Kick-off: teleoperated coronary catheter robot

University hospitals and catheter training centres want to open coronary arteries without the doctor standing in the X-ray field all day. We will build a robot that works the instruments at the patient while the doctor steers from a shielded seat. Plan for 10 systems a year, at a build cost under €60,000 each.

**Instruments.** Ordinary hospital stock: 0.36 mm guidewire, balloon catheter with a 0.7 mm shaft, and 5 Fr guiding catheter on a Y-connector with a rotating 6% Luer.
- Feed wire and balloon at 50 mm/s or more, and hold 5 N on a wet wire.
- Turn the wire ten times before it needs a fresh hold.
- Advance the guiding catheter 90 mm, and turn it without limit.
- Whatever touches an instrument must be sterile and meet ISO 10993. Staff change it by hand, in gloves.

**At the table.** The instrument drive must reach 750 mm out from its support and carry 1 kg of instruments, drape and lines. Staff position it once per case. It must then stay put under a 150 N sideways push. Anything standing on the floor gets 800 x 1,350 mm.

**For the doctor.** A hand stroke of 100 mm, with a feel of the instrument's resistance. Two monitors with VESA 100 backs. Protection of 0.5 mm lead equivalent toward the table, from desk height to 1,250 mm above the floor.

**Both units.** Staff move them between rooms. Together they should weigh 250 kg and run on 230 V and 400 W. Neither may tip on a 10° slope, or under 150 N at 1.4 m (IEC 60601-1). A stop at either place halts both, and nothing restarts by itself.

We have our own milling, turning, sheet-metal, welding and assembly shops. Outside firms cast, mould, extrude, forge, form, print, cut gears, plate and paint for us, and catalogue suppliers cover motion parts and electronics.

**Design reasoning**

The hard requirement is the wet wire. It is 0.36 mm thick, slippery and easily buckled, and I have to push it with 5 N and also spin it. I start there and let the rest of the machine follow.

**Holding a wet wire**

A gripper that strokes back and forth holds well, but it stops at every stroke. Rollers feed without end. To turn the wire I could spin the whole roller drive around it, but then the wire must be threaded in and the motor leads need slip rings. Instead I put the wire between two rows of rollers and slide the rows up and down against each other, as one rolls a thread between two fingers. Each row travels 13 mm. The wire's girth is 1.13 mm, so one stroke gives 11.5 turns. The rows also open to 15 mm, so instruments are laid in from above.

Each row has four 20 mm rollers at 22 mm pitch. A left-and-right-hand screw closes the rows, and motor current limits the grip to 30 N. At a friction of 0.1 that holds 2 x 30 x 0.1 = 6 N. The polyurethane tyres are straight over their middle 17 mm and relieved by 0.3 mm toward the ends. The shafts lean out a little under the grip, and without the relief the tyre ends would touch and take load off the wire.

One 16 mm gear motor drives each row through a layshaft and bevel gears. Half of 5 N on a 10 mm radius needs 0.025 N m, and the layshaft has 0.11 N m at 344°/s, or 60 mm/s at the tyre. The balloon gets the same module without the lift, since it only needs feeding.

Past the last roller the wire would buckle, so a lidded channel starts 16.5 mm beyond the roller's axis. A steel wire that is clamped at one end and guided at the other bears about 11 N over that length.

The guiding catheter is gripped by its Y-connector. A gear on the rotating Luer turns it, and the whole head slides 100 mm to feed it. At 30° of tilt, nose down, 10 kg pull forward with 10 x 9.81 x sin 30° = 49 N. The ball screw's drive is rated at 120 N. A ball screw runs back by itself, so this motor has a brake.

Everything sterile goes on last. The roller cartridges slide down over cross-shaped shafts with pointed tips, so the rollers turn themselves into line. Cartridge frames, guards, connector clamp and supports are printed in medical resin. Like the rollers, they are used once.

**An arm that staff set by hand**

A table-rail mount would save floor space, but it ties us to each hospital's table. I choose a floor cart with a jointed arm. Motors, brakes and encoders on four joints would eat into the €60,000 for a move made once per case, so the joints are set by hand and locked.

Three of the axes are upright, so gravity doesn't drive them and no balancing springs are needed. Two links of 425 mm reach 850 mm. The head's 10 kg, centred up to 0.2 m beyond the wrist, put 103 N m on the shoulder, where two taper roller bearings stand with their cone backs 97 mm apart: about 1.1 kN each, or about 2 kN with the arm's own weight.

A 150 N push at the head's far corner acts 0.87 m from the elbow and asks 131 N m of its lock. A plain clamp screw is weak for that. The elbow and wrist levers therefore drive a 12° steel wedge over the ears of a brass band, which closes on a steel drum. With 70 N on a 65 mm lever I expect 162 N m at the elbow and 137 N m at the wrist; a 52 mm lever would leave the elbow 130. The tilt joint is a split hub. A spring-loaded screw keeps about 20 N m of drag on it, enough for 10 kg at 0.2 m when the lever is freed. The head asks less, since most of its 0.2 m lies along the tilt axis. Nose down at 30° and slid fully forward, its weight is about 0.13 m above that axis and 0.06 m ahead: 98 x (0.13 x sin 30° + 0.06 x cos 30°) = 11.5 N m.

**Standing upright on a narrow foot**

Wider outriggers would steady the cart further, but it is 776 mm wide over its fenders, and the floor space leaves only 12 mm a side. The weight goes in low instead: three 15 mm steel plates, 52 kg together, shaped to fit between the frame posts. The frame is laser-cut plate and square tube, welded.

**What ten a year allows**

Injection moulds can't be paid back on ten systems. Large shells such as the head's deck and the desk are vacuum-formed ABS, which needs draft and generous edges. Small housings are nylon powder prints, links and gearboxes are milled aluminium, and the cart's skins are rolled sheet. Motors, ball screws, guides, bearings, castors, computers, monitors and lead acrylic are bought.

**The doctor's hand**

The hand pushes, pulls and rolls. A serial gimbal would make one wrist motor carry the other. I use a five-bar spherical linkage with both motors on one yoke. Under it, three two-link legs of 125 + 125 mm give ±60 mm fore and aft, and an actuator adds a 50 mm lift. The leg motors push back. The head has no force sensor, so the cue has to come from the drives' motor currents. A button in the grip must be held for the instruments to follow, so the hand can return for another stroke.

The desk, two touch panels and two monitors stand on a steel-framed cabinet. A lead-lined panel with an acrylic pane above it shields the back, and a second pane shields one side. The panes stand 47 mm apart at the corner, so a lead-lined angle closes it from the desk up. It is screwed on last, from behind, and laps the side pane, the rear pane and the lead sheet below it. The cabinet's front panel is steel, to weigh against the rear shield.

**Ten motors behind one elbow**

Loose motor and encoder leads would chafe in a turning arm, and the motors' currents would disturb the encoders. Two boards in the head gather nine motors into two 6 mm trunks. The plate motor's 4 mm cable and an earth wire join them. Slack in the outer link keeps the twist under 300° a metre.

**Assembly and service**

The frame comes first, then ballast, electronics, skins and column. The arm's bearing cups are pressed in on the bench, where the roller boxes and the hand controller's stage are also built. The head is screwed to the tilt bracket from below, then its deck and hoods go on. The cart's electronics tray slides out endways once side covers, handles and end skin are off.

**Check against the brief**

- Instruments: met for wire and balloon, as the rollers close on 0.36 and 0.7 mm. Not shown for the Y-connector: clamp and gear fit a 9 mm body and a 12 mm Luer, and the gear is pressed on before sterilising. The buyer must say which connectors are in use, or whether one may come with the set.
- Feed speed: met, 60 mm/s against 50.
- 5 N on a wet wire: 6 N calculated; friction to be tested.
- Ten turns: met, 11.5. The torque is weak, though: a wet wire gets only 30 x 0.1 x 0.36 = 1.1 mN m. If that doesn't turn the tip in a trial, the tyres need more friction.
- Guiding catheter: met, 100 mm against 90, and endless rotation.
- Sterility and ISO 10993: to be tested. All the single-use pieces go on by hand; doing it in gloves has to be tried.
- Reach: met, 850 mm against 750. The arm has no lift. With the head level, the instruments run about 1,480 mm above the floor, well above a usual catheter table. That stays open: the buyer must give the tables' heights, and the column must be lowered or get a lift to suit.
- 1 kg of instruments: met, within the 10 kg used above.
- 150 N sideways: missed. It asks 194 N m of the shoulder, and I count on only 40 from its simple collar. The elbow has 162 against 131, with the friction still to be tested. At the tilt joint, a push on top of the wire hood, 0.24 m above the axis, asks 36 N m besides the weight's share; what the lever adds to the 20 N m of drag must be worked out. The shoulder needs the elbow's lock, its 56 mm drum grown to 125 mm: 162 x 125/56 = 362 N m. What has to be worked out is the lever's throw for a band over twice as long, a steel face for the aluminium drum, and a housing in the collar's place. Whether the floor locks then keep the whole cart from turning is to be tested.
- Floor space: met, 776 x 1,207 mm over fenders and handles, within 800 x 1,350.
- Tipping: to be tested. I estimate 16° for the patient cart at full reach and 20° for the console. With castors 30 mm further in, the console would have about 214 N m against the push's 210, and the cart, with about 208, would tip. Where they stand, they add 52 N m to the cart, which has about 260, and 32 to the console, which has 246.
- 250 kg: missed. I estimate 179 kg for the cart and 112 kg for the console, 291 kg in all. The ballast is the price of the narrow foot. Without it the cart tips, so will the buyer take about 290 kg? Both units roll on castors; how hard they are to push over door sills is to be tested.
- 230 V: met. 400 W: to be tested. Computers, screens and logic take about 190 W, and all motors at their rated power 139 W. With 15% lost in the supplies, that is 329 / 0.85 = 387 W from the mains. All motor peaks together would add 278 W instead, 468 W in all before losses, but only for moments, and a mains rating counts the steady load.
- Hand stroke: met, 120 mm fore and aft and about 109 mm sideways, against 100. Feel: to be tested. The wrist has no counterweights, so it droops without power, and in its worst pose its weight uses nearly all the motors' rated torque. It needs counterweights or stronger motors before release.
- Monitors: met, VESA 100.
- Shielding: each sheet is 0.5 mm lead equivalent, and they reach 1,375 mm or more. The angle at the corner reaches 1,330 mm; the leakage past it is to be tested. Legs below the desk are not covered.
- Stop: to be tested. The relays' holding circuits pass through both carts' buttons, and only a start button restores them. Whether the unbraked clamps keep their grip is to be tested too. Ball screws could run back, so the clamps have plain screws of 1 mm pitch: a thread that rises 1 in 17 doesn't slip back at a friction of 0.1. It leaves the motor about 40 N of the 100 N that a ball screw would give. A 30 N grip loads both threads, 60 N in all, so unless each row gets those 40 N, the motor must close on its 80 N peak or be geared lower. The motor current for 30 N must be found by test; a cartridge lifted out by hand still frees the wire.
- Cost: not costed; the parts list must be priced against the €60,000 before release. The hand-set arm, the lack of moulds and the bought motion parts serve it.

The shoulder's new lock is not in the model that follows yet, and I won't release it without that, nor before the buyer has answered on the weight, the connector and the table.

design.py (build123d, millimetres) builds the pieces and their assembly, and ends with product, the parts list, where each made piece names the folder of its shop programs. Part 1 of 7:

FILE: design.py
"""Teleoperated coronary catheter robot: patient cart with arm and drive head, and master console."""
from collections import defaultdict
from contextlib import contextmanager
from functools import cache
from math import acos, asin, atan2, cos, degrees, dist, hypot, pi, radians, sin, sqrt, tan

from build123d import *


def polar(r, angle, *z):
    return (r * cos(radians(angle)), r * sin(radians(angle)), *z)


def circle_of(d, count, first=0):
    return [polar(d / 2, first + 360 * k / count) for k in range(count)]


def grid(us, vs):
    return [(u, v) for u in us for v in vs]


def both(size):
    return (-size, size)


def level(points, z):
    return [(x, y, z) for x, y in points]


def moved(points, u, v):
    return [(p[0] + u, p[1] + v, *p[2:]) for p in points]


def oblong(u0, u1, v0, v1, r=0):
    return [(u0, v0, r), (u1, v0, r), (u1, v1, r), (u0, v1, r)]


def inset(points, by):
    """The corners of a convex anticlockwise outline, moved inward."""
    out = []
    for k, p in enumerate(points):
        a = (Vector(p[:2]) - Vector(points[k - 1][:2])).normalized()
        b = (Vector(points[(k + 1) % len(points)][:2]) - Vector(p[:2])).normalized()
        q = Vector(p[:2]) + Z.cross(a + b) * (by / (1 + a.dot(b)))
        out.append((q.X, q.Y, max(p[2] - by, 0) if len(p) > 2 and p[2] else 0))
    return out


# ---------------------------------------------------------------- sizes

X, Y, Z = Vector(1, 0, 0), Vector(0, 1, 0), Vector(0, 0, 1)
ADD, CUT, KEEP = Mode.ADD, Mode.SUBTRACT, Mode.INTERSECT
XY, YZ, XZ = Plane.XY, Plane.YZ, Plane.XZ  # XZ looks along -y

# Metric screws; those in the arm, the head and the master go in with medium threadlocker
PITCH = {2: 0.4, 3: 0.5, 4: 0.7, 5: 0.8, 6: 1, 8: 1.25, 12: 1.75}
CLEAR = {2: 2.4, 3: 3.4, 4: 4.5, 5: 5.5, 6: 6.6, 8: 9, 12: 13}
CAP_HEAD = {2: 3.8, 3: 5.5, 4: 7, 5: 8.5, 6: 10, 8: 13}
COUNTERBORE = {2: 4.2, 3: 6, 4: 7.5, 5: 9.5, 6: 11, 8: 14}
HEX_KEY = {2: 1.5, 3: 2.5, 4: 3, 5: 4, 6: 5, 8: 6}
PRESS = 0.02  # interference of a pressed shaft
STOP_PIN, SWIVEL_PIN = 8, 5
PIN_HOLE, SWIVEL_HOLE = STOP_PIN - PRESS, SWIVEL_PIN - PRESS
CLINCH_HOLE, STUD_HOLE = 4.2, 4  # self-clinching M3 nut and M4 stud
SEAM, GROOVE = 0.5, 0.5  # gap along the rim of a formed shell; depth of a seam line in a printed one
SLIP = 0.04  # play of a pilot, taken off the shaft
FLAT = 0.4  # depth of the flat under each set screw

# Bearings: bore, outside, width, outside of the inner ring
B684, B623, B625, B686 = (4, 9, 4, 5.6), (3, 10, 4, 5.2), (5, 16, 5, 8.5), (6, 13, 5, 8.2)
B32008, B32010, CUP_32008, CUP_32010 = (40, 68, 19, 54), (50, 80, 20, 65), 14.5, 15.5  # ISO 355, with the widths of their cups
SEAT_684, SEAT_623, SEAT_625, SEAT_686 = (size[1] - 0.01 for size in (B684, B623, B625, B686))  # N7
SEAT_32008, SEAT_32010 = (size[1] - PRESS for size in (B32008, B32010))  # N7
# All miniature bearings are sealed, and are ordered with 8 to 13 um of radial play (MC4), or 13 to 20 (MC5) where both rings are pressed
JOURNAL_623, JOURNAL_625 = (size[0] + 0.005 for size in (B623, B625))  # k5
JOURNAL_684, JOURNAL_686 = (size[0] - 0.01 for size in (B684, B686))  # g6: these slide in by hand
FLANGE_684, FLANGE_686 = (10.3, 1), (15, 1.1)  # diameter and width on the flanged bearings
CLIP_4, CLIP_6, CLIP_PLAY, CLIP_LAND = (5.6, 3.8, 0.4), (8.2, 5.7, 0.7), 0.1, 0.7  # outside, groove and thickness of a retaining ring
CONE_SLIDE, JOURNAL_RELIEF = 0.02, 0.6  # the adjusting cone's seat is g6, and the spindle is necked between the two seats
CUP_ANGLE, BALL_ROW = 14, (0.6, 1.6)  # slope of a cup's race; height and width of a flanged bearing's row of balls

ALU, SHEET_ALU, STEEL = "aluminium 6061-T6", "aluminium 5052-H32", "mild steel S235"
STAINLESS, BRASS, ACETAL = "stainless steel 303", "brass C360", "acetal (POM)"
# The single-use set (cartridges, splash guards, connector holder, lid and supports) is of tough, pore-free medical resin to ISO 10993, blood contact included, and has no paint.
# It is washed, post-cured and polished, put together in a clean room, rinsed ultrasonically, pouched, and sterilised with ethylene oxide to ISO 11135.
STERILE = "resin"
WHITE, DARK, LILAC, BEIGE, BLACK = "#ececec paint", "#626262 paint", "#b4b9d6 paint", "#d6cfba paint", "#1c1c1c plastic"

# Electronics tray, the same in both carts
TRAY_T, TRAY_LIFT, TRAY_FEET = 4, 20, grid(both(138), (-220, 135))
DRIVER_SPOTS, DRIVER_SCREWS = [(40 * k * s, y) for y, s in ((182, 1), (258, -1)) for k in range(-3, 4)], grid([0], both(24))
BASE_DRIVERS = 10
PC_AT, PC_SCREWS, PC_WINDOW = (-40, 50), grid(both(96), both(60)), (150, 130)
SUPPLY_AT, SUPPLY_SCREWS = (0, -112), grid(both(115), both(40))
TRANSFORMER_AT, TRAY_EARTHS, FRAME_EARTH = (-55, -236), grid((60, 90, 120), [-260]), (175, -260)
HEAD_EARTH_END, BASE_BOARDS = (-185, 280), grid((-100, 0), [187])  # where the arm's harness ends in the patient cart
BOARD_SIZE, BOARD_SCREWS, BOARD_LIFT, BOARD_T = (90, 44), grid(both(41), both(18)), 5, 1.6
STOP_BOARD_AT, STOP_BOARD_SIZE, STOP_BOARD_SCREWS = (102, 42), (140, 64), grid(both(66), both(28))
RELAY_PLUGS = {"supply": (-63, -12), "drivers": (63, -12), "computer": (-54, 26), "logic": (-42, 26), "monitors": (-27, 26), "panels": (-8, 26),
               "start": (12, 26), "stop": (30, 26), "link": (48, 26)}
TRUNK_PLUGS, MOTOR_PLUGS = grid((-20, 0, 20), [-17]), [(16 * k, 9) for k in range(-2, 3)]
RECEIVER_SIZE, RECEIVER_SCREWS, RECEIVER_PLUGS, RECEIVER_FEED = (90, 66), grid(both(41), both(29)), moved(TRUNK_PLUGS, 0, -10), (40, -14)
INLET_CUT, INLET_SCREWS = (58, 98), grid(both(36), both(40))
BREAKER_CUT, BREAKER_SCREWS = (36, 86), grid([0], both(49))
SOCKET_CUT, SOCKET_SCREWS = 24, [(-9.5, 12), (9.5, -12)]  # D-size chassis socket
FLAT_CUT, FLAT_SCREWS, HDMI_MOUTH, USB_MOUTH = (22, 12), grid(both(15), [0]), (14, 4.6), (12.5, 5.1)  # flanged HDMI and USB A sockets
BUTTON_CUT = 22.3  # IEC 60947-5-1
MOTOR22_PILOT, MOTOR22_SCREWS, LEAD_HOLE_D = 10, circle_of(17, 3, 60), 14

# Twin-wheel castors: wheel diameter, trail, half width
CONSOLE_CASTOR, BASE_CASTOR, CASTOR_H = (150, 40, 39), (125, 32, 33), 160
RIGID_SCREWS = grid(both(30), both(30))

# Control base: origin on the floor under the column; its side view is in (y, z)
BASE_HALF, BASE_NEAR, BASE_FAR, BASE_LOW, BASE_TOP, SKIN = 228, -630, 445, 62, 862, 2
BASE_CROWN = [(BASE_FAR, 845, 140), (200, BASE_TOP, 1500), (-130, BASE_TOP, 1500), (BASE_NEAR, 827, 150)]
BASE_SIDE = [(BASE_NEAR, BASE_LOW, 130), (BASE_FAR, BASE_LOW, 140), *BASE_CROWN]
FAR_SKIN = [(295, BASE_LOW), BASE_SIDE[1], (BASE_FAR, 659.5)]
TOP_SKIN = [(BASE_FAR, 660), *BASE_CROWN[:3], (-469, 838.27)]
END_SKIN = [(-470, 838.2), BASE_CROWN[3], (BASE_NEAR, 123, 130), (-568, 81)]
SKIN_SCREWS = {"far": [(1, 190), (1, 380), (1, 570)], "top": [(0, 25), (1, 160), (2, 185), (3, 60), (3, 245)], "end": [(1, 275), (1, 465)]}  # leg, distance along it
FRAME_T, FRAME_TOP, POST, FRAME_WALL, CABINET_WALL, POST_R = 8, 853, 40, 5, 4, 6
FRAME_POSTS, RIB_X, RIB_T, RIB_SCREWS = grid(both(185), both(110)), 210, 10, grid(both(110), (260, 520, 780))
BALLAST_AT, BALLAST_T, BALLAST_PLATES, BALLAST_SCREWS = (12, -130), 15, 3, grid(both(100), both(180))
BALLAST_PLAN = [(x, y, 10) for x, y in ((-150, -235), (188, -235), (188, -5), (148, -5), (148, 45), (176, 45), (176, 212), (148, 212), (148, 280),
                                        (60, 280), (60, 235), (-150, 235), (-150, 115), (-120, 95), (-120, -180), (-150, -200))]
SWIVEL_CASTORS, FIXED_CASTORS, SWIVEL_ROOM = grid(both(277), [-440]), grid(both(258), [170]), 206
FLOOR_LOCKS, LOCK_SCREWS, LOCK_LIFT = grid(both(66), [-522]), grid(both(46), [0]), 22
LOCK_PAD, LOCK_SQUEEZE = 14, 3  # the pedal latches with the soft pad squeezed on the floor by about 200 N
COVER_RISE, COVER_CROWN, COVER_APEX, COVER_EDGE, COVER_WALL = 104, 5500, -92, 44, 3.4
COVER_PEGS, COVER_SEAT = grid([COVER_APEX + u for u in both(268)], (400, 700)), RIB_X + RIB_T / 2 - BASE_HALF
WHEEL_ARCH = [(-570, 40), (-305, 40), (-335, 158, 20), (-570, 158, 20)]
WHEEL_NOTCH = oblong(FIXED_CASTORS[0][1] - 78, FIXED_CASTORS[0][1] + 78, 40, 71, 10)
COVER_LUG_X, COVER_LUG_Y, COVER_LUG_T = 185, 160, 13
COVER_SCREWS = grid(both(COVER_LUG_X), [COVER_APEX + u for u in both(COVER_LUG_Y)])
FENDER_SIDE, FENDER_WALL = [(-652, 57, 130), (-302, 57, 40), (-380, 338, 125), (-652, 338, 105)], 4
FENDER_ROWS = [(0, 0), (130, 3), (139, 7), (156, 27), (160, 37)]  # distance from the side, and how far the broad bevel has drawn in there
HANDLE_AT, HANDLE_R, HANDLE_BAR, HANDLE_EDGE = (-575, 765), 187, 30, 12
HANDLE_BOLTS = [((-595, 625), -X), ((-563, 770), (Y - X).normalized()), ((-445, 805), Y)]
PANEL_Z, PANEL_SIZE, PANEL_DEPTH, PANEL_SCREWS = 458, (356, 168), 20, grid(both(150), both(54)) + grid([0], both(58))
PANEL_INLET, PANEL_BREAKER, PANEL_SOCKETS, PANEL_EARTH = (-104, 0), (-20, 0), [(38, 0), (96, 0)], (67, -38)
NOTCH_HALF, NOTCH_TOP, NOTCH_BACK = 175, 262, -572
POD_CENTRE, POD_ANGLE, POD_HALF, POD_SPREAD, POD_FLOOR, POD_BUTTONS = (-480, 687.13), 44, 90, 20, 128, [(-42, 0), (22, 0)]
POD_SCREWS, GUARD_D, GUARD_FLOOR, GUARD_H = grid((-74, 0, 74), both(31)), 56, 2, 30

# Arm: heights are above the floor, and x of a link runs from its own joint to the next
LINK = 425
SHOULDER_POSE, ELBOW_POSE, SWIVEL_POSE, TILT_POSE = 211, -62.5, -58.5, 4
SHOULDER_MIDDLE, SHOULDER_SWING, ELBOW_SWING, TILT_SWING = 180, 135, 150, 30
COLUMN_FLANGE, COLUMN_BOLTS, COLUMN_D, COLUMN_FOOT, COLUMN_TOP = 160, circle_of(140, 6), 125, 867, 970
COLUMN_SEAT, DRUM_BOLTS, SHOULDER_STOP_R = 873, circle_of(94, 8, 22.5), 51
COLLAR_D, COLLAR_TOP, COLLAR_SCREWS, COLLAR_BOLT, COLLAR_LUG = 165, 904, [polar(72, a) for a in (160, 200)], (92, 886), 28
PLUNGER_Z, PLUNGER_ANGLE, DRUM_HOLE, TRIM_D = 940, 150, (84, 952), 236
HEAD_RING, HEAD_NECK, HEAD_HOLES, COLLAR_REACH = (136, 18), 116, 12, 40  # the ring with spanner holes under the inner link; the collar's short lever
COLLAR_STUD, COLLAR_KNOB, COLLAR_SPARES = 70, (30, 24, 10), [polar(72, a) for a in (110, 250)]
INNER_W, INNER_Z, INNER_TOP, INNER_WALL, INNER_FLOOR = 125, 1000, 1108, 9, 8
OUTER_W, OUTER_Z, OUTER_SEAM, OUTER_TOP, OUTER_WALL = 105, 1112, 1181, 1218, 9
LID_T, LID_RIM = 3, 2
INNER_LID_SCREWS, OUTER_LID_SCREWS = grid((0, 115, 230, 345), both(56.3)), grid((-5, 90, 220, 350), both(46.3))
HATCH, HATCH_SCREWS = oblong(LINK - 88, LINK + 52, -52, 52, 50), grid((LINK - 35, LINK), both(46))
SPINDLE_FLANGE, SPINDLE_BORE, SPINDLE_SINK, SPINDLE_BOLTS, SPINDLE_NECK = 76, 25, 10, circle_of(61, 6), 48
CAP_SCREWS, CAP_DOWELS, CAP_DOWEL, CAP_FLOOR, CAP_H = circle_of(32.5, 6), circle_of(32.5, 3, 30), (4, 16), 5, 16
CAP_DOWEL_HOLE, CAP_DOWEL_SLIP, BELL_D, BELL_H = CAP_DOWEL[0] - PRESS, CAP_DOWEL[0] + 0.06, 44, 6
ELBOW_SEAT, STOP_R = OUTER_Z + 3, 44
LINK_BOLTS, RING_BOLTS = ([polar(44, a) for a in angles] for angles in ((45, 135, 200, 315), (25, 135, 225, 315)))  # clear of the locks
WRIST_SEAT, WRIST_LAND, RING_D, RING_TOP, RING_SPIGOT = OUTER_SEAM - 1, 3, 98, 1241, (78, 2)
ELBOW_LOCK, WRIST_LOCK, LOCK_STUD = (-115, 1190, 28), (66, 1231, SPINDLE_NECK / 2), 20  # heading and height of the lever, radius of the drum that its band grips
BAND_T, BAND_H, BAND_SLIT, BAND_TAB, BAND_EAR, EAR_HALF, DRUM_PLAY = 5, 16, 5, (12, 13), 8, 9, 0.02
WEDGE_ANGLE, WEDGE_W, WEDGE_BACK, WEDGE_LIFT, LOCK_ROOM, LOCK_PLAY = 12, 30, 15.5, 0.4, BAND_H + 0.4, 0.16
ELBOW_SPINDLE, WRIST_SPINDLE, CAP_SPIGOT, BUSH_D, SHOULDER_BORE = (12, 17, 80), (21, 59), 3, 20, 30
WRIST_Z, WRIST_D, WRIST_FLAT, WRIST_TOP = RING_TOP + 1, 76, 30, 1320
WRIST_BOLTS, WRIST_LID_SCREWS = [polar(18.5, a) for a in (0, 180, 240, 300)], [(-21, 15), (21, 15), (0, -30)]
TILT_Z, AXLE_D, AXLE_FLANGE, AXLE_BOLT_D, AXLE_SCREWS, HUB_D, HUB_W = 1289, 36, 8, 49, circle_of(29, 3), 64, 29
AXLE_END, TILT_SLIT, TILT_BOLT, TILT_LUG, TILT_SEAT = AXLE_FLANGE + HUB_W + 0.1, 25, 42, 13, 65
AXLE_BORE = 22
NECK, NECK_UNDER, NECK_TOP, TONGUE = (-70, 20), 38, 52, 9  # two tongues on the neck reach up through the pan
TILT_MOUNT, DUCT_SCREWS = grid((-63, -40), both((HUB_W - TONGUE) / 2)), [polar(28, a) for a in (45, 165)]
DUCT_STEPS, DUCT_ROOM, DUCT_WALL, SPOUT, SPOUT_WALL = [(62, 11), (69, 17), (76, 27), (40, 30)], 52, 2, (-34, 14), 1.2  # diameter and depth of each step of the disc
# A drag screw on three nested pairs of disc springs keeps 1500 N on the tilt hub: about 20 N m, so that the head stays up when its lever is freed
DRAG_BOLT, DISC_SPRING, DISC_CONE, DISC_STACK = 60, (18, 6.2, 0.8), 0.2, 5.2

# Side box: x along the instrument, y outward from the roller shafts, z up from its underside
ROLLER_D, ROLLER_H, ROLLER_PITCH, CORE_D, TYRE_BORE = 20, 35, 22, 9, 8.8
CORE_JOURNAL, CORE_FLOAT, CORE_RING, CORE_RING_SINK = 7, 0.03, (12, 0.3), 1.5  # shoulder and push-on ring hold a core endways in the frame
TYRE_BAND, TYRE_RELIEF = 17, 0.3  # the straight middle of a tyre, on which the instrument runs, and how far its ends fall away
ROLLER_X = [(k - 1.5) * ROLLER_PITCH for k in range(4)]
CROSS_D, CROSS_ARM, CROSS_PLAY, CROSS_FUNNEL, POINT_TIP, POINT_SLOPE = 5, 1.6, 0.1, 5.4, 0.8, 16
BOX_IN, BOX_OUT, BOX_H, BOX_R, BOX_WALL, BOX_ROOF = -9, 43, 48, 4, 2, 39
BOX_REAR, BOX_FRONT, BOX_END, BOX_PLATE, BOX_FLOOR = -53, 42, 58, 5, 6
BOX_FACE = [(BOX_IN, 0), (BOX_OUT, 0), (BOX_OUT, BOX_H, BOX_R), (BOX_IN, BOX_H, BOX_R)]
BOX_SEAM, BOX_WINDOW = 17, oblong(BOX_REAR + 4, BOX_REAR + 20, 7, 14, 2)  # in the outer wall, under the hood
ROOF_SCREWS, FLOOR_SCREWS = grid((-4, 38), [43]), grid((-4, 38), [3])
LIFT_Y, LAY_Z = 22, 27
FLANGE_POCKET, BOX_EYE = 11, BOX_H - FLANGE_684[1] - BOX_ROOF  # an upright shaft's two bearings hold so much of the roof between their flanges, the upper one sunk flush
LAYSHAFTS = [(0, LAY_Z), (LIFT_Y, LAY_Z)]
BOX_MOTORS = moved(LAYSHAFTS, 9, -12)
MODULE, MITRE_TEETH, MOTOR_TEETH, SHAFT_TEETH, BACKLASH = 0.5, 20, 36, 24, 0.04
MITRE_BACK, MITRE_SHOULDER = BOX_ROOF - FLANGE_684[1] - LAY_Z, 0.5
MITRE_SCREW, SPUR_X, SPUR_FACE, SPUR_LENGTH, SPUR_SCREW, SPUR_HUB = 8.5, 48, 3, 8, 5.5, 9
LAYSHAFT_FLATS = [(4, x - MITRE_SCREW - 1, x - MITRE_SCREW + 1) for x in sorted(ROLLER_X + [0])] + [(3, SPUR_X + SPUR_FACE, SPUR_X + SPUR_LENGTH)]  # a notch places each mitre gear
LAYSHAFT_TURN, BOX_DOWELS, DOWEL = 270 - 180 / MITRE_TEETH, grid((8, 30), [43.5]), (3, 6)
DOWEL_SLIP = DOWEL[0] + SLIP  # in the end plates
MOTOR_D, MOTOR_L, MOTOR_PILOT, MOTOR_SCREWS = 16, 58, 6, grid(both(6), [0])
LEAD_X = BOX_FRONT - MOTOR_L - 8  # where the motor leads drop through the floor
CARTRIDGE_Z, CARTRIDGE_H, CARTRIDGE_HALF, CARTRIDGE_BACK, CARTRIDGE_WALL = 58, 43, 48, 13, 3.7
TWIST = 6.5
BAR_Z, BAR_TOP, BAR_BACK, BAR_HALF, HOLDER_X = 68, 80, 18, 46, 43
GUIDE_X, GUIDE_Y, GUIDE_Z, POST_SCREWS, POST_FOOT = 24, 24, 74, (31.5, 36.5), 4
NUT_SCREWS, NUT_FLANGE, NUT_H = grid(both(8.5), [0]), 3.5, 15
SHAFT_TOP, LIFT_TOP = CARTRIDGE_Z + CARTRIDGE_H - TWIST - 0.5, BAR_TOP + NUT_H + TWIST + 2
HOOD_SCREWS, HOOD_WALL, HOOD_ARCH, HOOD_END, HOOD_BACK = grid(both(32), [42]), 2, 38, 63, 55.5
WIRE_ARCH, BALLOON_ARCH, HOOD_SEAM, HOOD_RIB = (124, 27), (97, 20), 95, oblong(-10, 10, 55, 101, 8)  # top and corner radius of the arches

# Linear guides: rail width, height, length, holes, screw, its seat; carriage width, length, top, tapped holes and their depth
MGN5 = dict(w=5, h=3.6, length=29, holes=both(7.5), m=2, sink=3.6, seat=2.8, wide=12, long=16, top=6, taps=grid([0], both(4)), deep=1.5)
MGN7 = dict(w=7, h=4.8, length=100, holes=(-45, 0, 45), m=2, sink=4.2, seat=2.5, wide=17, long=22, top=8, taps=grid(both(4), both(6)), deep=2.5)
MGN7_LONG = dict(MGN7, length=130, holes=(-60, -15, 60))
MGN12 = dict(w=12, h=8, length=170, holes=(-80, 20, 70), m=3, sink=6, seat=3.5, wide=27, long=45, top=13, taps=grid(both(10), both(10)), deep=3.5)

# Clamp base, with its origin under the middle of the module
CLAMP_H, CLAMP_AXIS, CLAMP_HALF, CLAMP_OPEN, CLAMP_MOTOR_X = 20, 10, 55.5, 7.5, 20
BEAM_X, BEAM_W, BEAM_H = 38, 16, 12
MODULE_SCREWS = grid(both(BEAM_X), both(28))
CARRIAGE_Y, CLAMP_NUT_Y, CLAMP_NUT_SCREWS = 17, 30, [(-5, -4), (5, 4)]
PULLEY_D, PULLEY_Y, BELT_W = 9.7, 61.5, 4  # 2GT, 16 teeth
INSTRUMENT_Z = CLAMP_H + CARTRIDGE_Z + CARTRIDGE_H / 2

# Drive head: origin on the deck under the guidewire module, x to the nose
HEAD_PLAN = [(-215, -100, 85), (87, -100, 110), (157, -30, 45), (157, 180, 80), (80, 370, 50), (-45, 370, 45), (-215, 176, 70)]
DECK_H, DECK_EDGE, PAN_WALL_H, PAN_H, SHELL, SPOT_FACE = 36, 12, 18, 40, 2.5, 0.4
PAN_FLOOR, PAN_SLIT = SHELL - DECK_H - SEAM - PAN_H, 11.5  # too narrow for a finger
HEAD_MOUNT, SLED_Z, SLED_T, PLATE_T = (49, -13), -67, 10, 6
PLATE_Z = SLED_Z + SLED_T + MGN12["top"]
PLATE_TOP, PLATE_TRAVEL, PLATE_BACK = PLATE_Z + PLATE_T, 100, 20
DECK_ON_BOX, LINE_Z = -PLATE_TOP - CLAMP_H, PLATE_TOP + INSTRUMENT_Z  # the deck over a side box's underside, and the instruments over the deck
PAN_SCREWS = [(-160, -25), (-165, 165), (-20, 330), (60, 300), (108, 185)]
DECK_PILLARS, BRACKET_PILLARS = [(-97, 206), (-44, 198), (8, -80), (-100, 31), (137, 142), (60, 340)], [(88, 0), (116, -7)]
PLATE_CARRIAGES, PLATE_NUT_AT, PLATE_NUT_SCREWS, RISER_SCREWS = [(5, -55), (85, 128)], (85, 92), grid(both(9), both(10)), grid([0], both(7))
PLATE_NUT, NUT_AXIS, SCREW_RISE, BLOCK_T, BLOCK_SCREWS = (26, 28, 20), 12, 19, 8, both(11)
SCREW_RUN, SCREW_START, RISER_TOP = PLATE_NUT[0] + PLATE_TRAVEL, PLATE_NUT_AT[0] + PLATE_NUT[0] / 2 + PLATE_BACK, PLATE_TOP + SCREW_RISE - NUT_AXIS
PLATE_MOTOR_X, PLATE_MOTOR_L, SCREW_SHIM = SCREW_RUN + 46, 88, 0.5
PLATE_BOARDS, PLATE_EARTH, LEAD_HOLES = [(-87, 180, -1), (-28, 215, 1)], (-28, 64), [(-126, 165), (10, 272), (-168, 121)]  # under the plate
CATHETER_D, WIRE_D, BALLOON_D = 1.67, 0.36, 0.7  # 5 Fr guiding catheter, 0.014 inch guidewire
BALLOON_AT, BALLOON_ANGLE, BALLOON_SUPPORT, TAIL_SUPPORT, WIRE_SUPPORT, DRAPE_PEG_AT = (54, 189), -70, -106, -160, -90, (-145, -22)
WINDOW_HALF, WINDOW_WIDE, COAMING_T, COAMING_H, COAMING_BEAD = 59, 61.5, 1.5, 4, 0.6
SPLASH_HALF, SPLASH_FORK, SPLASH_WALL, SPLASH_LEG, SPLASH_PLAY, SPLASH_RIB = 23, 10, 1.4, 1.5, 0.3, (12, 2)
MODULE_WINDOW = oblong(*both(WINDOW_HALF), *both(WINDOW_WIDE), 2)
HOUSING_FRONT, HOUSING_H, SIDE_HOUSING_H, TAPPING_HOLE, TAPPING_CLEAR = -65, 31, 35, 2.4, 3.4
RAIL_HOUSING = [(-154, -65, 20), (HOUSING_FRONT, -65), (HOUSING_FRONT, 12), (-175, 12, 8)]
REAR_HOUSING = [(-140, -66, 40), (HOUSING_FRONT, -66), (HOUSING_FRONT, 12), (-140, 12, 6)]
SIDE_HOUSING, REAR_SEAM = oblong(-130, HOUSING_FRONT, 50, 76), -108
RAIL_SCREWS, REAR_HOUSING_SCREWS, SIDE_HOUSING_SCREWS = [(-135, -50), (-78, -50), (-78, 0)], [(-122, -5), (-78, -54)], grid((-108, -78), [63])
PEG, PEG_PLAY, PEG_BARB = (7, 11, 2), 0.15, 0.4  # side, length and finger of a split snap peg

# Slanted bracket and connector clamp
VALVE_X, CHANNEL, CHANNEL_START, CHANNEL_R, TRAY_DEEP = 156, 1.6, CARTRIDGE_HALF + 1.5, 45, 6
CHANNEL_BEND = BALLOON_AT[0] - BALLOON_AT[1] / tan(radians(BALLOON_ANGLE))
CONNECTOR_D, VALVE_CAP, LUER, LUER_START, SIDE_PORT = 9, (12, 8), (12, 10), 42.2, 30  # diameter and length of cap and rotating Luer
LUER_TEETH, LUER_HUB, TWIST_MOTOR_AT = 52, (17, 7), (13.2, LINE_Z - 17.6)
LUER_GEAR_X, LUER_GEAR_BORE = VALVE_X + LUER_START + 1.3, LUER[0] - 0.1
TWIST_MOTOR_X = LUER_GEAR_X - SPUR_X + BOX_FRONT
BRACKET_HALF, BRACKET_TOP, BRACKET_NOSE, BRACKET_BEVEL, TABLE_T = 17, 50, TWIST_MOTOR_X + BOX_PLATE, 4, 8
BRACKET_SIDE = [(72, 0), (130, 0), (BRACKET_NOSE, 43), (BRACKET_NOSE, BRACKET_TOP), (138, BRACKET_TOP), (72, 10)]
BARREL_D, BARREL_BORE, BARREL_REAR, BRACKET_DUCT = 21, 17, 118, (108, 8)
CLAMP_REAR, CLAMP_FRONT, CLAMP_SIDES, JAW_GAP, JAW_TOP = 138, 212, (-24, 38), 1, 78
THUMB_SCREWS, THUMB_HEAD, THUMB_L = grid([176], (-16, 30)), (16, 3.5, 8, 9.5), 35  # DIN 464 M4: head and collar
LID_PEG, LID_PEGS, FAR_PEG_PLAY, TRAY_LEG = 5, [(122, -7.5), (58, -7.5), (104, 75), (83, 132)], 0.5, (94, 88)  # the first peg locates the lid

# Haptic master: origin on the floor under its middle, x toward the operator
MASTER_D, MASTER_Z, RING_T, MASTER_POST_R, MASTER_POST_D, MASTER_POST_TOP, UPPER_RING_Z = 362, 595, 6, 157, 44, 733, 757
MASTER_LEGS, POST_FOOT_SCREWS, POST_TOP_SCREWS, MASTER_MOUNT = (60, 180, 300), circle_of(35, 3), grid([16], both(6)), circle_of(316, 3)
LEG, LEG_T, LEG_SWING, PLATFORM_R, STAGE_TRAVEL = 125, 8, 26, 45, 60
CRANK_Z, LEG_LINK_T, PIN_COLLAR = MASTER_POST_TOP + 1, 10, 1
PIVOT_GAP = PIN_COLLAR + FLANGE_684[1]  # between two links: the pin's collar and the bearing's flange
CRANK_HUB = UPPER_RING_Z - PIVOT_GAP - CRANK_Z
PLATFORM_T, PLATFORM_EYE, PLATFORM_PIN, PLATFORM_COLLAR = 15, 20, 6, 8
PLATFORM_Z, PLATFORM_CLIP = CRANK_Z + LEG_T - PLATFORM_T, PIVOT_GAP + PLATFORM_T + FLANGE_686[1]  # its underside; from a link down to its pin's retaining ring
# A pin beside each platform joint keeps the link so many degrees from pointing at the centre: the twist ends at 27 degrees, and the dead centre lies at 45
TWIST_STOP, TWIST_STOP_R = 24, 14
LEG_STOP_PIN, LEG_STOP_R, POST_WINDOW = 3, 18, oblong(-5, 5, 670, 694, 4.5)
LEG_STOP_HOLE, RING_SIGHT_HOLES, RING_SMALL_HOLES = LEG_STOP_PIN - PRESS, grid([-9], both(11)), circle_of(316, 3, 22) + circle_of(316, 3, -22)
MAST_X, MAST_FOOT, MAST_RAIL_Z, MAST_SCREWS, SLIDER_TOP, ACTUATOR_X, MASTER_LIFT = -18, 655, 735, grid([-33], both(4.5)), 818, 8, 50
SLIDER_CARRIAGES, SLIDER_ROOF, LOAD_CELL = (700, 736), 8, (16, 14)
ROD_TOP = SLIDER_TOP - SLIDER_ROOF - LOAD_CELL[1]
GRIP_Z, YOKE_R, WRIST_LINK_W, WRIST_LINK_T, STEM_SCREWS = 915, (65, 72), 8, 5, grid([0], both(3.6))
PROXIMAL_R, OUTER_DISTAL_R, INNER_DISTAL_R = 56, 49, 42
EYE_W, EYE_HALF, HUB_EYE_END, BEARING_EYE, PIN_EYE = 12, 6.5, 8, 12, 7  # an eye with two bearings, and one with a pin or hub, are so long
GRIP_END, GRIP_BUTTON = INNER_DISTAL_R + WRIST_LINK_T - PIN_EYE, (7, 9)
YOKE_HALF, YOKE_PAD, WRIST_HUB_D, WRIST_HUB_CAP, FLANGE_D = 8.5, 77, 8, (50, PROXIMAL_R), 44
GRIP_MOTOR_FACE = YOKE_PAD + 5
GRIP_MOTORS, ELBOW_DROP, GRIP_LEAN, GRIP_SWING, GRIP_POSE, FLANGE_SCREWS = (225, 135), 54, 50, 60, 36, grid(both(15), [0])  # both links hang so far under mid-travel
BOWL_R, BOWL_TILT, BOWL_RIM, SLEEVE_D, SLIDER_T, GRIP_TANG = 79, 32, -18, 64, 6, 10  # the rim lies under the middle of the wrist
GRIP_SPAN, GRIP_W, GRIP_T, GRIP_RAIL, GRIP_RISE = (-24, 56), 34, 10, 8, 3  # the grip's open frame
GRIP_FORK, FORK_CHEEK, FORK_PLAY, GRIP_CORE = (11, 5), 3, 0.15, (10, 2, 25)  # width and depth of the fork; diameter, start and length of the stem's hollow
GRIP_CROWN, MOTOR_COVER = 9, (28, 5, 52)  # the cover's outside, and from where to where behind the motor's face
WELL_D, WELL_WALL, WELL_FLOOR, WELL_RING_T, WELL_LIP = 266, 2.5, UPPER_RING_Z + RING_T, 3, 2
WELL_RINGS = {"Bottom": (235, 168, 13), "Middle": (202, 132, 16), "Top": (168, 96, 16)}  # outside, bore, play on what lies under it
LOWER_RING_BORE, SHELF_BORE, FUNNEL_WALL, FUNNEL_DEPTHS, WELL_GASKET_T, WELL_SQUEEZE = 268, 260, 2, (35, 60), 3, 1

# Console: origin on the floor under the middle of the cabinet, x toward the operator
CONSOLE_AT = (1339, 1629)
CABINET_X, CABINET_Y, CABINET_Z, CABINET_TOP, CABINET_PLATE, PANEL_T = 279.5, 356, 195, 725, 3, 1.5
CABINET_POSTS = grid(both(CABINET_X - POST / 2), both(CABINET_Y - POST / 2))
DRAIN_AT, DRAIN_HOSE, DRAIN_SPIGOT, DRAIN_END = (-100, 0), (16, 12), 22, CABINET_Z - 15  # from the middle of the master
PANEL_ROWS, PANEL_MARGIN = (248, 500, 672), 8
PLINTH_T, PLINTH_SCREWS, BUMPER_GAP = 20, grid(both(240), both(270)), 0.17
OUTRIGGER_AT, OUTRIGGER_ARM, OUTRIGGER_T, OUTRIGGER_SCREWS, OUTRIGGER_Z = 68, 200, 15, (85, 117, 149, 181), CABINET_Z - CABINET_PLATE - PLINTH_T / 2
SIDE_INLET, SIDE_BREAKER, SIDE_PLATE, SIDE_PLATE_SIZE = (-157, 542), (-58, 0), (-9, 542), (176, 122)
SIDE_SOCKETS, SIDE_PLATE_SCREWS = grid((-4, 56), (36, 0, -36)), grid(both(83), both(56))
SIDE_EARTH, SIDE_PLATE_T = (-157, 465), 3
VENT_AT, VENT_PITCH, VENT_COUNT, VENT_SLOT, FAN_SCREWS = (-122, 298), (18, 10.5), (12, 16), (13, 5), grid(both(52.5), both(52.5))
DESK_BACK, DESK_FRONT, DESK_HALF, DESK_TOP, DESK_CREST, DESK_SLOPE, DESK_WALL = -293, 290, 368, 830, 62, 21, 3.6
DESK_PILLARS = [(-200, -300), (-190, 325), (30, -190), (30, 300)]
CLEAT_SCREWS, RIM_SCREW_Z = grid([268], both(132)), 730
MASTER_AT = (-85, 0)
BEZEL_SIZE, SCREEN_SIZE, SCREEN_AT, BEZEL_AT, BEZEL_EDGE = (216, 644), (172, 272), grid([0], both(162)), (118, -24), 3
STOP_AT, STOP_PLATE, DESK_BUTTONS = (-30, -268), (84, 124), [(0, -22), (0, 32)]
POLE_AT, POLE_D, POLE_WALL, POLE_TOP, POLE_HOLE_Z = (-248, 258), 45, 3, 1286, 1186
POLE_WAY, POLE_SCREWS = 25, circle_of(32, 3)  # an HDMI plug passes
MONITOR_SIZE, MONITOR_Z, MONITOR_ARMS, MONITOR_REACH, ARM_W, ARM_H = (505, 303), 1251, (61, -67), 428, 22, 54
HINGE_R, HINGE_T, HINGE_EAR, ARM_EYE_H, ARM_PIVOT, MONITOR_SWINGS = 48, 10, 12, 38, 6.05, ((-75, 57), (-6, 72))  # each arm swings on a bolt between two plates
VESA, VESA_BOLTS = grid(both(50), both(50)), grid(both(25), [0])  # VESA 100
REAR_HALF, REAR_Z, REAR_TOP, REAR_T, REAR_EDGE = 425, 765, 1137, 30, 10
SHIELD_T, SHIELD_HALF, SHIELD_TOP, SHIELD_LAP = 12, 415, 1390, 50  # lead acrylic of 0.5 mm lead equivalent
LEAD_SHEET_T = 0.5
CORNER_STRIP, CORNER_T, CORNER_SCREWS = (826, 1330), 2, grid([412], (860, 980, 1100))  # from where to where it closes the corner between the panes
REAR_SCREWS, SHIELD_SCREWS = grid((-380, 0, 380), [800]), grid((-380, -130, 130, 380), [REAR_TOP - SHIELD_LAP / 2])
STAY_SCREWS, LUG_T, LEDGE_LUG_T, REAR_PLATE_T = grid(both(180), (620, 700)), 8, 10, 4
UPRIGHT, UPRIGHT_SINK, UPRIGHT_ROWS = 25, 9, (780, 890, 1000, 1110)
WASHER_6 = (12, 6.4, 1.6)  # ISO 7089
LEDGE, LEDGE_Z, LEDGE_T, LEDGE_EDGE, BRACKET_X, BRACKET_W = (-311, 220, -440, -370), 730, 15, 3, (-155, 58), 25
SIDE_SHIELD, SIDE_SHIELD_Y, SHIELD_CLAMP, KNOBS = (-265, 220, 1375), -382, (-251, 72, 825), grid((-205, 39), [790])

# Cables
TRUNK_D, LEAD_D, BUS_D, MAINS_D, PLUG_H, TERMINAL_H = 6, 1, 2, 6, 6, 14
# Two trunks, the plate motor's cable and the earth wire: where each lies in the arm's bundle, and in the flat row that they form in the head
HARNESS_LAY, HARNESS_ROW = [(-3.1, 0), (3.1, 0), (0, 4.1), (0, -3.4)], (-3.1, 3.1, 8.3, -7.8)
TRUNK_START, DUCT_RUN, LEAD_RUN, LEAD_RISE = 380, 48.7, 2.8, 18
ROLLING_LOOP, LOOP_GUIDE_SCREWS = (-136, 94, -57), grid((-134, -96), [106])  # x of its bend, y of its moving leg, height: it rolls at 6 diameters' radius
# The harness is held once in each link and lies in a slack S in the outer one, which leaves 0.6 m free to twist at the wrist,
# 0.7 m at the elbow and 0.5 m at the shoulder: under 300 degrees a metre either way
HARNESS_LOW, HARNESS_HIGH, HARNESS_UNDER, SLACK_X, SLACK_Y = OUTER_Z + 22, OUTER_TOP - 12, INNER_Z + 30, (120, 305), 25
HARNESS_GRIP = 12  # bore of the clips' linings and of the grommet, a little under the bundle
P_CLIP_D, P_CLIP_REACH, P_CLIP_T = 20, 17, 2
OUTER_CLIP, INNER_CLIP = (215, SLACK_Y - P_CLIP_REACH, HARNESS_LOW - P_CLIP_D / 2), (300, -P_CLIP_REACH, HARNESS_UNDER - P_CLIP_D / 2)
PLUS, MINUS, EARTH, LOGIC, STOP_LOOP = "#b02020 plastic", "black plastic", "#b8c020 plastic", "#d06020 plastic", "#d8b020 plastic"


# ---------------------------------------------------------------- features

def aim(point, way=Z, across=None):
    """The place that puts a piece's origin at point and its z along way."""
    return Plane(origin=point, z_dir=way, x_dir=across).location


def corner(before, at, after):
    """Start, middle and end of the arc that rounds the corner at (u, v, radius)."""
    p = Vector(at[:2])
    if len(at) < 3 or not at[2]:
        return [p]
    a, b = (Vector(before[:2]) - p).normalized(), (Vector(after[:2]) - p).normalized()
    half = acos(a.dot(b)) / 2
    return [p + a * (at[2] / tan(half)), p + (a + b).normalized() * (at[2] / sin(half) - at[2]), p + b * (at[2] / tan(half))]


def outline(points):
    """A face through corners (u, v) or (u, v, radius)."""
    turns = [corner(points[k - 1], p, points[(k + 1) % len(points)]) for k, p in enumerate(points)]
    edges = []
    for last, turn in zip(turns[-1:] + turns, turns):
        if (turn[0] - last[-1]).length > 1e-6:
            edges.append(Edge.make_line(last[-1], turn[0]))
        if len(turn) == 3:
            edges.append(Edge.make_three_point_arc(*turn))
    face = Face(Wire(edges))
    return face if face.normal_at().Z > 0 else -face


def prism(points, start, end, plane=XY, mode=ADD):
    """An outline on a plane, extruded from start to end along the plane's normal."""
    face = outline(points) if isinstance(points, list) else points
    extrude(plane.offset(start) * face, amount=end - start, dir=plane.z_dir, mode=mode)


def block(x0, x1, y0, y1, z0, z1, r=0, mode=ADD):
    prism(oblong(x0, x1, y0, y1, r), z0, z1, mode=mode)


def rods(d, starts, way, length, mode=ADD):
    with Locations(*[aim(p, way) for p in starts]):
        Cylinder(d / 2, length, align=(Align.CENTER, Align.CENTER, Align.MIN), mode=mode)


def holes(d, mouths, way, depth):
    rods(d, mouths, way, depth, CUT)


def sunk_holes(m, mouths, way, depth, sink):
    """Clearance holes for cap screws, counterbored sink deep."""
    holes(CLEAR[m], mouths, way, depth)
    holes(COUNTERBORE[m], mouths, way, sink)


def countersunk_holes(m, mouths, way, depth):
    holes(CLEAR[m], mouths, way, depth)
    with Locations(*[aim(p, way) for p in mouths]):
        Cone(1.12 * m, m / 2, 0.62 * m, align=(Align.CENTER, Align.CENTER, Align.MIN), mode=CUT)


def turned(profile, mode=ADD, at=Location()):
    """A section of (radius, z) corners, revolved about z."""
    revolve(at * (XZ * outline(profile)), Axis.Z.located(at), mode=mode)


def stepped(start, steps, bore=0, lead=0.3, mode=ADD, at=Location()):
    """A shaft from z = start through steps of (diameter, end), with a lead-in chamfer at both ends."""
    profile, z = [], start
    for d, end in steps:
        profile += [(d / 2, z), (d / 2, end)]
        z = end
    if lead:
        (r0, _), (r1, _) = profile[0], profile[-1]
        profile = [(r0 - lead, start), (r0, start + lead), *profile[1:-1], (r1, z - lead), (r1 - lead, z)]
    turned([(bore / 2, start), *profile, (bore / 2, z)], mode, at)


def seats(d, mouths, way, depth, lead=0.3):
    """Bearing seats with a lead-in chamfer."""
    for mouth in mouths:
        turned([(0, 0), (d / 2 + lead, 0), (d / 2, lead), (d / 2, depth), (0, depth)], CUT, aim(mouth, way))


def shaft_flat(d, start, end):
    """The seat of a set screw, on the +x side of a shaft along z."""
    block(d / 2 - FLAT, d, -d, d, start, end, mode=CUT)


def arc_slot(r, middle, sweep, start, end, pin=STOP_PIN):
    """The curved slot in which a stop pin can turn through sweep."""
    half = sweep / 2 - degrees(0.5 / r)
    with BuildSketch(mode=Mode.PRIVATE) as slot:
        SlotArc(Edge.make_three_point_arc(*[polar(r, middle + a) for a in (-half, 0, half)]), pin + 1)
    prism(slot.sketch, start, end, mode=CUT)


def pillow(points, height, edge, draft=3, wall=0):
    """A drafted body with a round top edge; with wall, the room inside its shell."""
    with BuildPart(mode=Mode.PRIVATE) as p:
        extrude(outline(inset(points, wall)), height - wall, taper=draft)
        fillet(p.edges().group_by(Axis.Z)[-1], edge - wall)
    return p.part


def on_x(points, x):
    return [(x, y, z) for y, z in points]


def on_y(points, y):
    return [(x, y, z) for x, z in points]


def hexagon(flats, z0, z1, mode=ADD):
    prism(circle_of(flats / cos(pi / 6), 6), z0, z1, mode=mode)


# ---------------------------------------------------------------- standard parts

def make_cap_screw(m, length):
    with BuildPart() as p:
        stepped(-length, [(m, 0), (CAP_HEAD[m], m)], lead=0.1 * m)
        hexagon(HEX_KEY[m], 0.45 * m, m, CUT)
    return p.part


def make_button_screw(m, length):
    with BuildPart() as p:
        turned([(0, -length), (m / 2, -length), (m / 2, 0), (0.95 * m, 0), (0.87 * m, 0.22 * m), (0.4 * m, 0.55 * m), (0, 0.55 * m)])
        hexagon(0.62 * m, 0.15 * m, m, CUT)
    return p.part


def make_rail_screw(m, length):
    with BuildPart() as p:
        stepped(-length, [(m, 0), (1.5 * m, 0.3 * m)], lead=0.1 * m)
        prism(cross(0.9 * m, 0.2 * m), 0.1, m, mode=CUT)
    return p.part


def make_countersunk_screw(m, length):
    with BuildPart() as p:
        turned([(0, -length), (m / 2, -length), (m / 2, -0.62 * m), (1.12 * m, 0), (0, 0)])
        hexagon(0.62 * m, -0.44 * m, 0, CUT)
    return p.part


def make_set_screw(m, length):
    with BuildPart() as p:
        rods(m, [(0, 0, 0)], -Z, length)
        hexagon(0.45 * m, -0.5 * m, 0, CUT)
    return p.part


def make_nut(m, flats, height):
    with BuildPart() as p:
        hexagon(flats, 0, height)
        holes(m, [(0, 0, 0)], Z, height)
    return p.part

def make_tapping_screw():
    with BuildPart() as p:
        turned([(0, -9.5), (0.3, -9.5), (1.45, -7.2), (1.45, 0), (2.75, 0), (2.75, 1.4), (1.8, 2.4), (0, 2.4)])
        hexagon(1.8, 1.1, 2.4, CUT)
    return p.part


def make_lock_nut(m, flats, height, top):
    with BuildPart() as p:
        add(make_nut(m, flats, height))
        turned([(m / 2, height), (0.47 * flats, height), (0.4 * flats, top), (m / 2, top)])
    return p.part


def make_clinch_nut():
    with BuildPart() as p:
        stepped(-0.9, [(CLINCH_HOLE, 0), (6.3, 1.5)], 3, lead=0)
    return p.part


def make_earth_stud():
    with BuildPart() as p:
        turned([(0, 0), (2, 0), (2, 9.5), (1.55, 10), (0, 10)])
    return p.part


def make_dowel(d, length):
    with BuildPart() as p:
        stepped(0, [(d, length)])
    return p.part


def make_inner_ring(bore, outside, width, race):
    with BuildPart() as p:
        stepped(0, [(race, width)], bore, lead=0)
    return p.part


def make_outer_ring(bore, outside, width, race):
    with BuildPart() as p:
        stepped(0, [(outside, width)], race + 0.3, lead=0)
    return p.part


def ball_row(race, width, play, mode):
    high, wide = BALL_ROW
    turned(oblong(race / 2 - 0.3, race / 2 + high + play, (width - wide - play) / 2, (width + wide + play) / 2), mode)


def make_ball_ring(bore, outside, width, race):
    """The inner ring of a flanged bearing, with its balls."""
    with BuildPart() as p:
        stepped(0, [(race, width)], bore, lead=0)
        ball_row(race, width, 0, ADD)
    return p.part


def make_flanged_ring(bore, outside, width, race, flange):
    """An outer ring with its flange at z = 0."""
    with BuildPart() as p:
        stepped(0, [flange, (outside, width)], race + 0.3, lead=0)
        ball_row(race, width, 0.1, CUT)
    return p.part


def cup_race(race, depth):
    """Radius of a cup's race, so far from the cup's back."""
    return race / 2 + 1.5 + depth * tan(radians(CUP_ANGLE))


def make_cone(bore, outside, width, race, cup):
    with BuildPart() as p:
        stepped(0, [(race, width)], bore, lead=0)
        turned([(race / 2 - 1, width - cup), (cup_race(race, cup) - 0.1, width - cup), (cup_race(race, 2) - 0.1, width - 2), (race / 2 - 1, width - 2)])
    return p.part


def make_cup(bore, outside, width, race, cup):
    """The outer ring of a taper roller bearing, whose cone has its back at z = 0."""
    with BuildPart() as p:
        turned([(cup_race(race, cup), width - cup), (outside / 2, width - cup), (outside / 2, width), (cup_race(race, 0), width)])
    return p.part


# ---------------------------------------------------------------- electrics and castors of both carts

def centred(size, u=0, v=0, r=0):
    return oblong(u - size[0] / 2, u + size[0] / 2, v - size[1] / 2, v + size[1] / 2, r)


def make_electronics_tray():
    with BuildPart() as p:
        block(-150, 150, -300, 300, -TRAY_T, 0, 8)
        prism(centred(PC_WINDOW, *PC_AT, 15), -TRAY_T, 0, mode=CUT)
        holes(CLEAR[6], level(TRAY_FEET, 0), -Z, TRAY_T)
        holes(3, level([s for spot in DRIVER_SPOTS for s in moved(DRIVER_SCREWS, *spot)], 0), -Z, TRAY_T)
        holes(3, level(moved([(v, u) for u, v in STOP_BOARD_SCREWS], *STOP_BOARD_AT), 0), -Z, TRAY_T)
        holes(4, level(moved(PC_SCREWS, *PC_AT) + moved(SUPPLY_SCREWS, *SUPPLY_AT) + TRAY_EARTHS, 0), -Z, TRAY_T)
        holes(CLEAR[6], [(*TRANSFORMER_AT, 0)], -Z, TRAY_T)
    return p.part


def make_spacer(d, bore, height):
    with BuildPart() as p:
        stepped(0, [(d, height)], bore, lead=0)
    return p.part


def make_cable_bush(hole, length, wall=2):
    with BuildPart() as p:
        stepped(-length, [(hole + 2 * PRESS, 0), (hole + 1.2 * wall, 1)], hole - 2 * wall)
    return p.part


def make_trunk_grommet():
    with BuildPart() as p:
        stepped(-15, [(SHOULDER_BORE + 1, 0), (38, 3)], HARNESS_GRIP, lead=1)
    return p.part


def make_harness_clip():
    r = P_CLIP_D / 2
    with BuildPart() as p:
        block(-6, 6, -6, P_CLIP_REACH, 0, P_CLIP_T)
        rods(P_CLIP_D, [(-6, P_CLIP_REACH, r)], X, 12)
        holes(HARNESS_GRIP, [(-6, P_CLIP_REACH, r)], X, 12)
        holes(CLEAR[4], [(0, 0, 0)], Z, P_CLIP_T)
    return p.part


def make_computer():
    with BuildPart() as p:
        block(-102, 102, -75, 75, 0, 2, 3)
        block(-90, 90, -85, 85, 0, 65, 4)
        for k in range(-7, 8):
            block(11 * k - 3, 11 * k + 3, -85, 85, 55, 65, mode=CUT)
        holes(CLEAR[4], level(PC_SCREWS, 0), Z, 2)
    return p.part


def make_power_supply():
    with BuildPart() as p:
        block(-121, 121, -50, 50, 0, 2, 3)
        block(-107, 107, -57, 57, 0, 50, 2)
        holes(CLEAR[4], level(SUPPLY_SCREWS, 0), Z, 2)
    return p.part


def make_isolation_transformer():
    with BuildPart() as p:
        stepped(0, [(120, 60)], CLEAR[6], lead=4)
    return p.part


def make_motor_driver():
    with BuildPart() as p:
        block(-17, 17, -28, 28, 0, 2, 2)
        block(-17, 17, -20, 20, 0, 20, 2)
        holes(CLEAR[3], level(DRIVER_SCREWS, 0), Z, 2)
    return p.part


def bare_board(size, screws):
    with BuildPart() as p:
        prism(centred(size), 0, BOARD_T)
        holes(3.2, level(screws, 0), Z, BOARD_T)
    return p.part


def make_stop_relay_board():
    return bare_board(STOP_BOARD_SIZE, STOP_BOARD_SCREWS)


def make_junction_board():
    return bare_board(BOARD_SIZE, BOARD_SCREWS)


def make_receiver_board():
    return bare_board(RECEIVER_SIZE, RECEIVER_SCREWS)


def make_mains_inlet():
    with BuildPart() as p:
        prism(inset(centred(INLET_CUT, r=3), 0.5), -40, 0)
        block(-40, 40, -52, 52, 0, 2, 3)
        prism([(-12, -38), (12, -38), (12, -26), (7, -21), (-7, -21), (-12, -26)], -15, 2, mode=CUT)
        block(-14, 14, -8, 6, 2, 3, 1)
        block(-11, 11, 16, 42, 2, 6, 2)
        holes(CLEAR[3], level(INLET_SCREWS, 0), Z, 2)
    return p.part


def make_circuit_breaker():
    with BuildPart() as p:
        prism(inset(centred(BREAKER_CUT, r=3), 0.5), -40, 0)
        block(-20, 20, -53, 53, 0, 2, 3)
        block(-9, 9, -4, 16, 2, 9, 2)
        holes(CLEAR[3], level(BREAKER_SCREWS, 0), Z, 2)
    return p.part


def make_chassis_socket():
    with BuildPart() as p:
        block(-13, 13, -15.5, 15.5, 0, 2, 3.5)
        rods(SOCKET_CUT - 0.4, [(0, 0, 0)], -Z, 26)
        holes(17, [(0, 0, 2)], -Z, 12)
        holes(CLEAR[3], level(SOCKET_SCREWS, 0), Z, 2)
    return p.part


def make_flat_socket(mouth):
    with BuildPart() as p:
        prism(centred((38, 15), r=7), 0, 2)
        prism(inset(centred(FLAT_CUT, r=2), 0.3), -26, 0)
        prism(centred(mouth), -8, 2, mode=CUT)
        holes(CLEAR[3], level(FLAT_SCREWS, 0), Z, 2)
    return p.part


def make_panel_button(d, height):
    with BuildPart() as p:
        stepped(-35, [(19, -14), (22, 0), (28, 4), (17, height * 0.6), (d, height)], lead=1.5)
    return p.part


def make_stop_guard():
    """Two horns keep a passing elbow off the mushroom."""
    with BuildPart() as p:
        stepped(0, [(GUARD_D, GUARD_H)], BUTTON_CUT, 0.5)
        holes(GUARD_D - 6, [(0, 0, GUARD_FLOOR)], Z, GUARD_H)
        prism([(-16, 10, 6), (16, 10, 6), (22, GUARD_H + 1), (-22, GUARD_H + 1)], *both(GUARD_D), YZ, CUT)
    return p.part


def make_motor_22(length):
    with BuildPart() as p:
        stepped(-length, [(16, 8 - length), (22, 0), (MOTOR22_PILOT - SLIP, 1.5)])
        holes(4.06, [(0, 0, 1.5)], -Z, 13.5)
        holes(2, level(MOTOR22_SCREWS, 0), -Z, 5)
    return p.part


def make_motor_22_shaft(length):
    with BuildPart() as p:
        stepped(-12, [(4, length)])
        shaft_flat(4, length - 8, length)
    return p.part


def motor_22_holes(x, y, face):
    """Pilot and three sunk screws of a 22 mm motor, through a wall of 5 below face."""
    holes(MOTOR22_PILOT, [(x, y, face)], -Z, 5)
    sunk_holes(2, level(moved(MOTOR22_SCREWS, x, y), face), -Z, 5, 2.5)


def make_castor_stem():
    with BuildPart() as p:
        stepped(115, [(16, 154), (32, CASTOR_H), (12, CASTOR_H + 24)])
    return p.part


def make_castor_body(d, trail, _):
    with BuildPart() as p:
        rods(d - 18, [(trail, -15, d / 2)], Y, 30)
        block(-24, 30, -15, 15, 70, 154, 14)
        block(trail + d / 2 - 15, trail + d / 2 - 3, -11, 11, d / 2 - 15, d / 2 + 15, 3)  # brake pedal
        holes(16.1, [(0, 0, 154)], -Z, 39)
        holes(12.1, [(trail, -15, d / 2)], Y, 30)
    return p.part


def make_rigid_castor_body(d, *_):
    with BuildPart() as p:
        rods(d - 18, [(0, -15, d / 2)], Y, 30)
        block(-32, 32, -15, 15, 70, CASTOR_H - 4, 14)
        block(-40, 40, -40, 40, CASTOR_H - 4, CASTOR_H, 8)
        holes(12.1, [(0, -15, d / 2)], Y, 30)
        holes(CLEAR[8], level(RIGID_SCREWS, CASTOR_H), -Z, 4)
    return p.part


def make_castor_wheels(d, _, w):
    r = d / 2
    half = [(6, 15.3), (r, 15.3, 4), (r, w, 7), (r - 11, w), (r - 11, w - 2), (r - 13, w - 2), (r - 15, w + 1), (0, w + 3)]
    with BuildPart() as p:
        turned([(u, -v, *rest) for u, v, *rest in half[::-1]] + half)
        for s in both(1):  # dimples in the hub caps
            holes(3, [polar(r - 26, a, s * w) for a in (-40, -20, 0, 40)], Z * s, 4)
    return p.part


# ---------------------------------------------------------------- control base

END_WALL = Plane(origin=(0, BASE_NEAR, PANEL_Z), x_dir=X, z_dir=-Y)
POD = Plane(origin=(0, *POD_CENTRE), x_dir=X, z_dir=(0, *polar(1, 90 + POD_ANGLE)))


def make_base_plate():
    (near_x, near_y), (far_x, far_y) = SWIVEL_CASTORS[1], FIXED_CASTORS[1]
    side = [(200, -564, 10), (200, near_y - 80, 15), (near_x + 22, near_y - 25, 15), (near_x + 22, near_y + 25, 15), (200, near_y + 100, 15),
            (200, far_y - 100, 15), (far_x + 42, far_y - 52, 10), (far_x + 42, far_y + 52, 10)]
    with BuildPart() as p:
        prism(side + [(-x, y, r) for x, y, r in side[::-1]], 0, FRAME_T)
        holes(CLEAR[12], level(SWIVEL_CASTORS, 0), Z, FRAME_T)
        holes(8, level([(x + v, y + u) for x, y in FIXED_CASTORS for u, v in RIGID_SCREWS], 0), Z, FRAME_T)
        holes(8, level(moved(BALLAST_SCREWS, *BALLAST_AT) + [s for spot in FLOOR_LOCKS for s in moved(LOCK_SCREWS, *spot)], 0), Z, FRAME_T)
        holes(5, level(COVER_SCREWS, 0), Z, FRAME_T)
        holes(4, level(moved([FRAME_EARTH, HEAD_EARTH_END], *BALLAST_AT), 0), Z, FRAME_T)
        holes(3, level([s for spot in BASE_BOARDS for s in moved(RECEIVER_SCREWS, *spot)], 0), Z, FRAME_T)
    return p.part


def square_tube(length, wall):
    with BuildPart() as p:
        prism(centred((POST, POST), r=POST_R), 0, length)
        prism(inset(centred((POST, POST), r=POST_R), wall), 0, length, mode=CUT)
    return p.part


def make_frame_post():
    foot = CASTOR_H + FRAME_T
    with BuildPart() as p:
        add(square_tube(FRAME_TOP - FRAME_T - foot, FRAME_WALL))
        holes(5, [(POST / 2, 0, z - foot) for _, z in RIB_SCREWS[:3]], -X, FRAME_WALL)
    return p.part


def make_column_plate():
    with BuildPart() as p:
        block(-204.5, 204.5, -140, 140, -FRAME_T, 0, 6)
        holes(60.5, [(0, 0, 0)], -Z, FRAME_T)
        holes(8, level(COLUMN_BOLTS, 0), -Z, FRAME_T)
    return p.part


def make_ballast_plate():
    """Keeps the cart upright with its arm out: it reaches between the posts on the side away from the patient"""
    with BuildPart() as p:
        prism(BALLAST_PLAN, 0, BALLAST_T)
        holes(CLEAR[8], level(BALLAST_SCREWS, 0), Z, BALLAST_T)
        holes(6, level(TRAY_FEET, 0), Z, BALLAST_T)
    return p.part


def skin_screws(name):
    """Place on the outside of the skin, and outward direction, of each screw in the side view."""
    path = {"far": FAR_SKIN, "top": TOP_SKIN, "end": END_SKIN}[name]
    for leg, along in SKIN_SCREWS[name]:
        start = Vector(path[leg][:2])
        way = (Vector(path[leg + 1][:2]) - start).normalized()
        yield start + way * along, way.cross(Z)
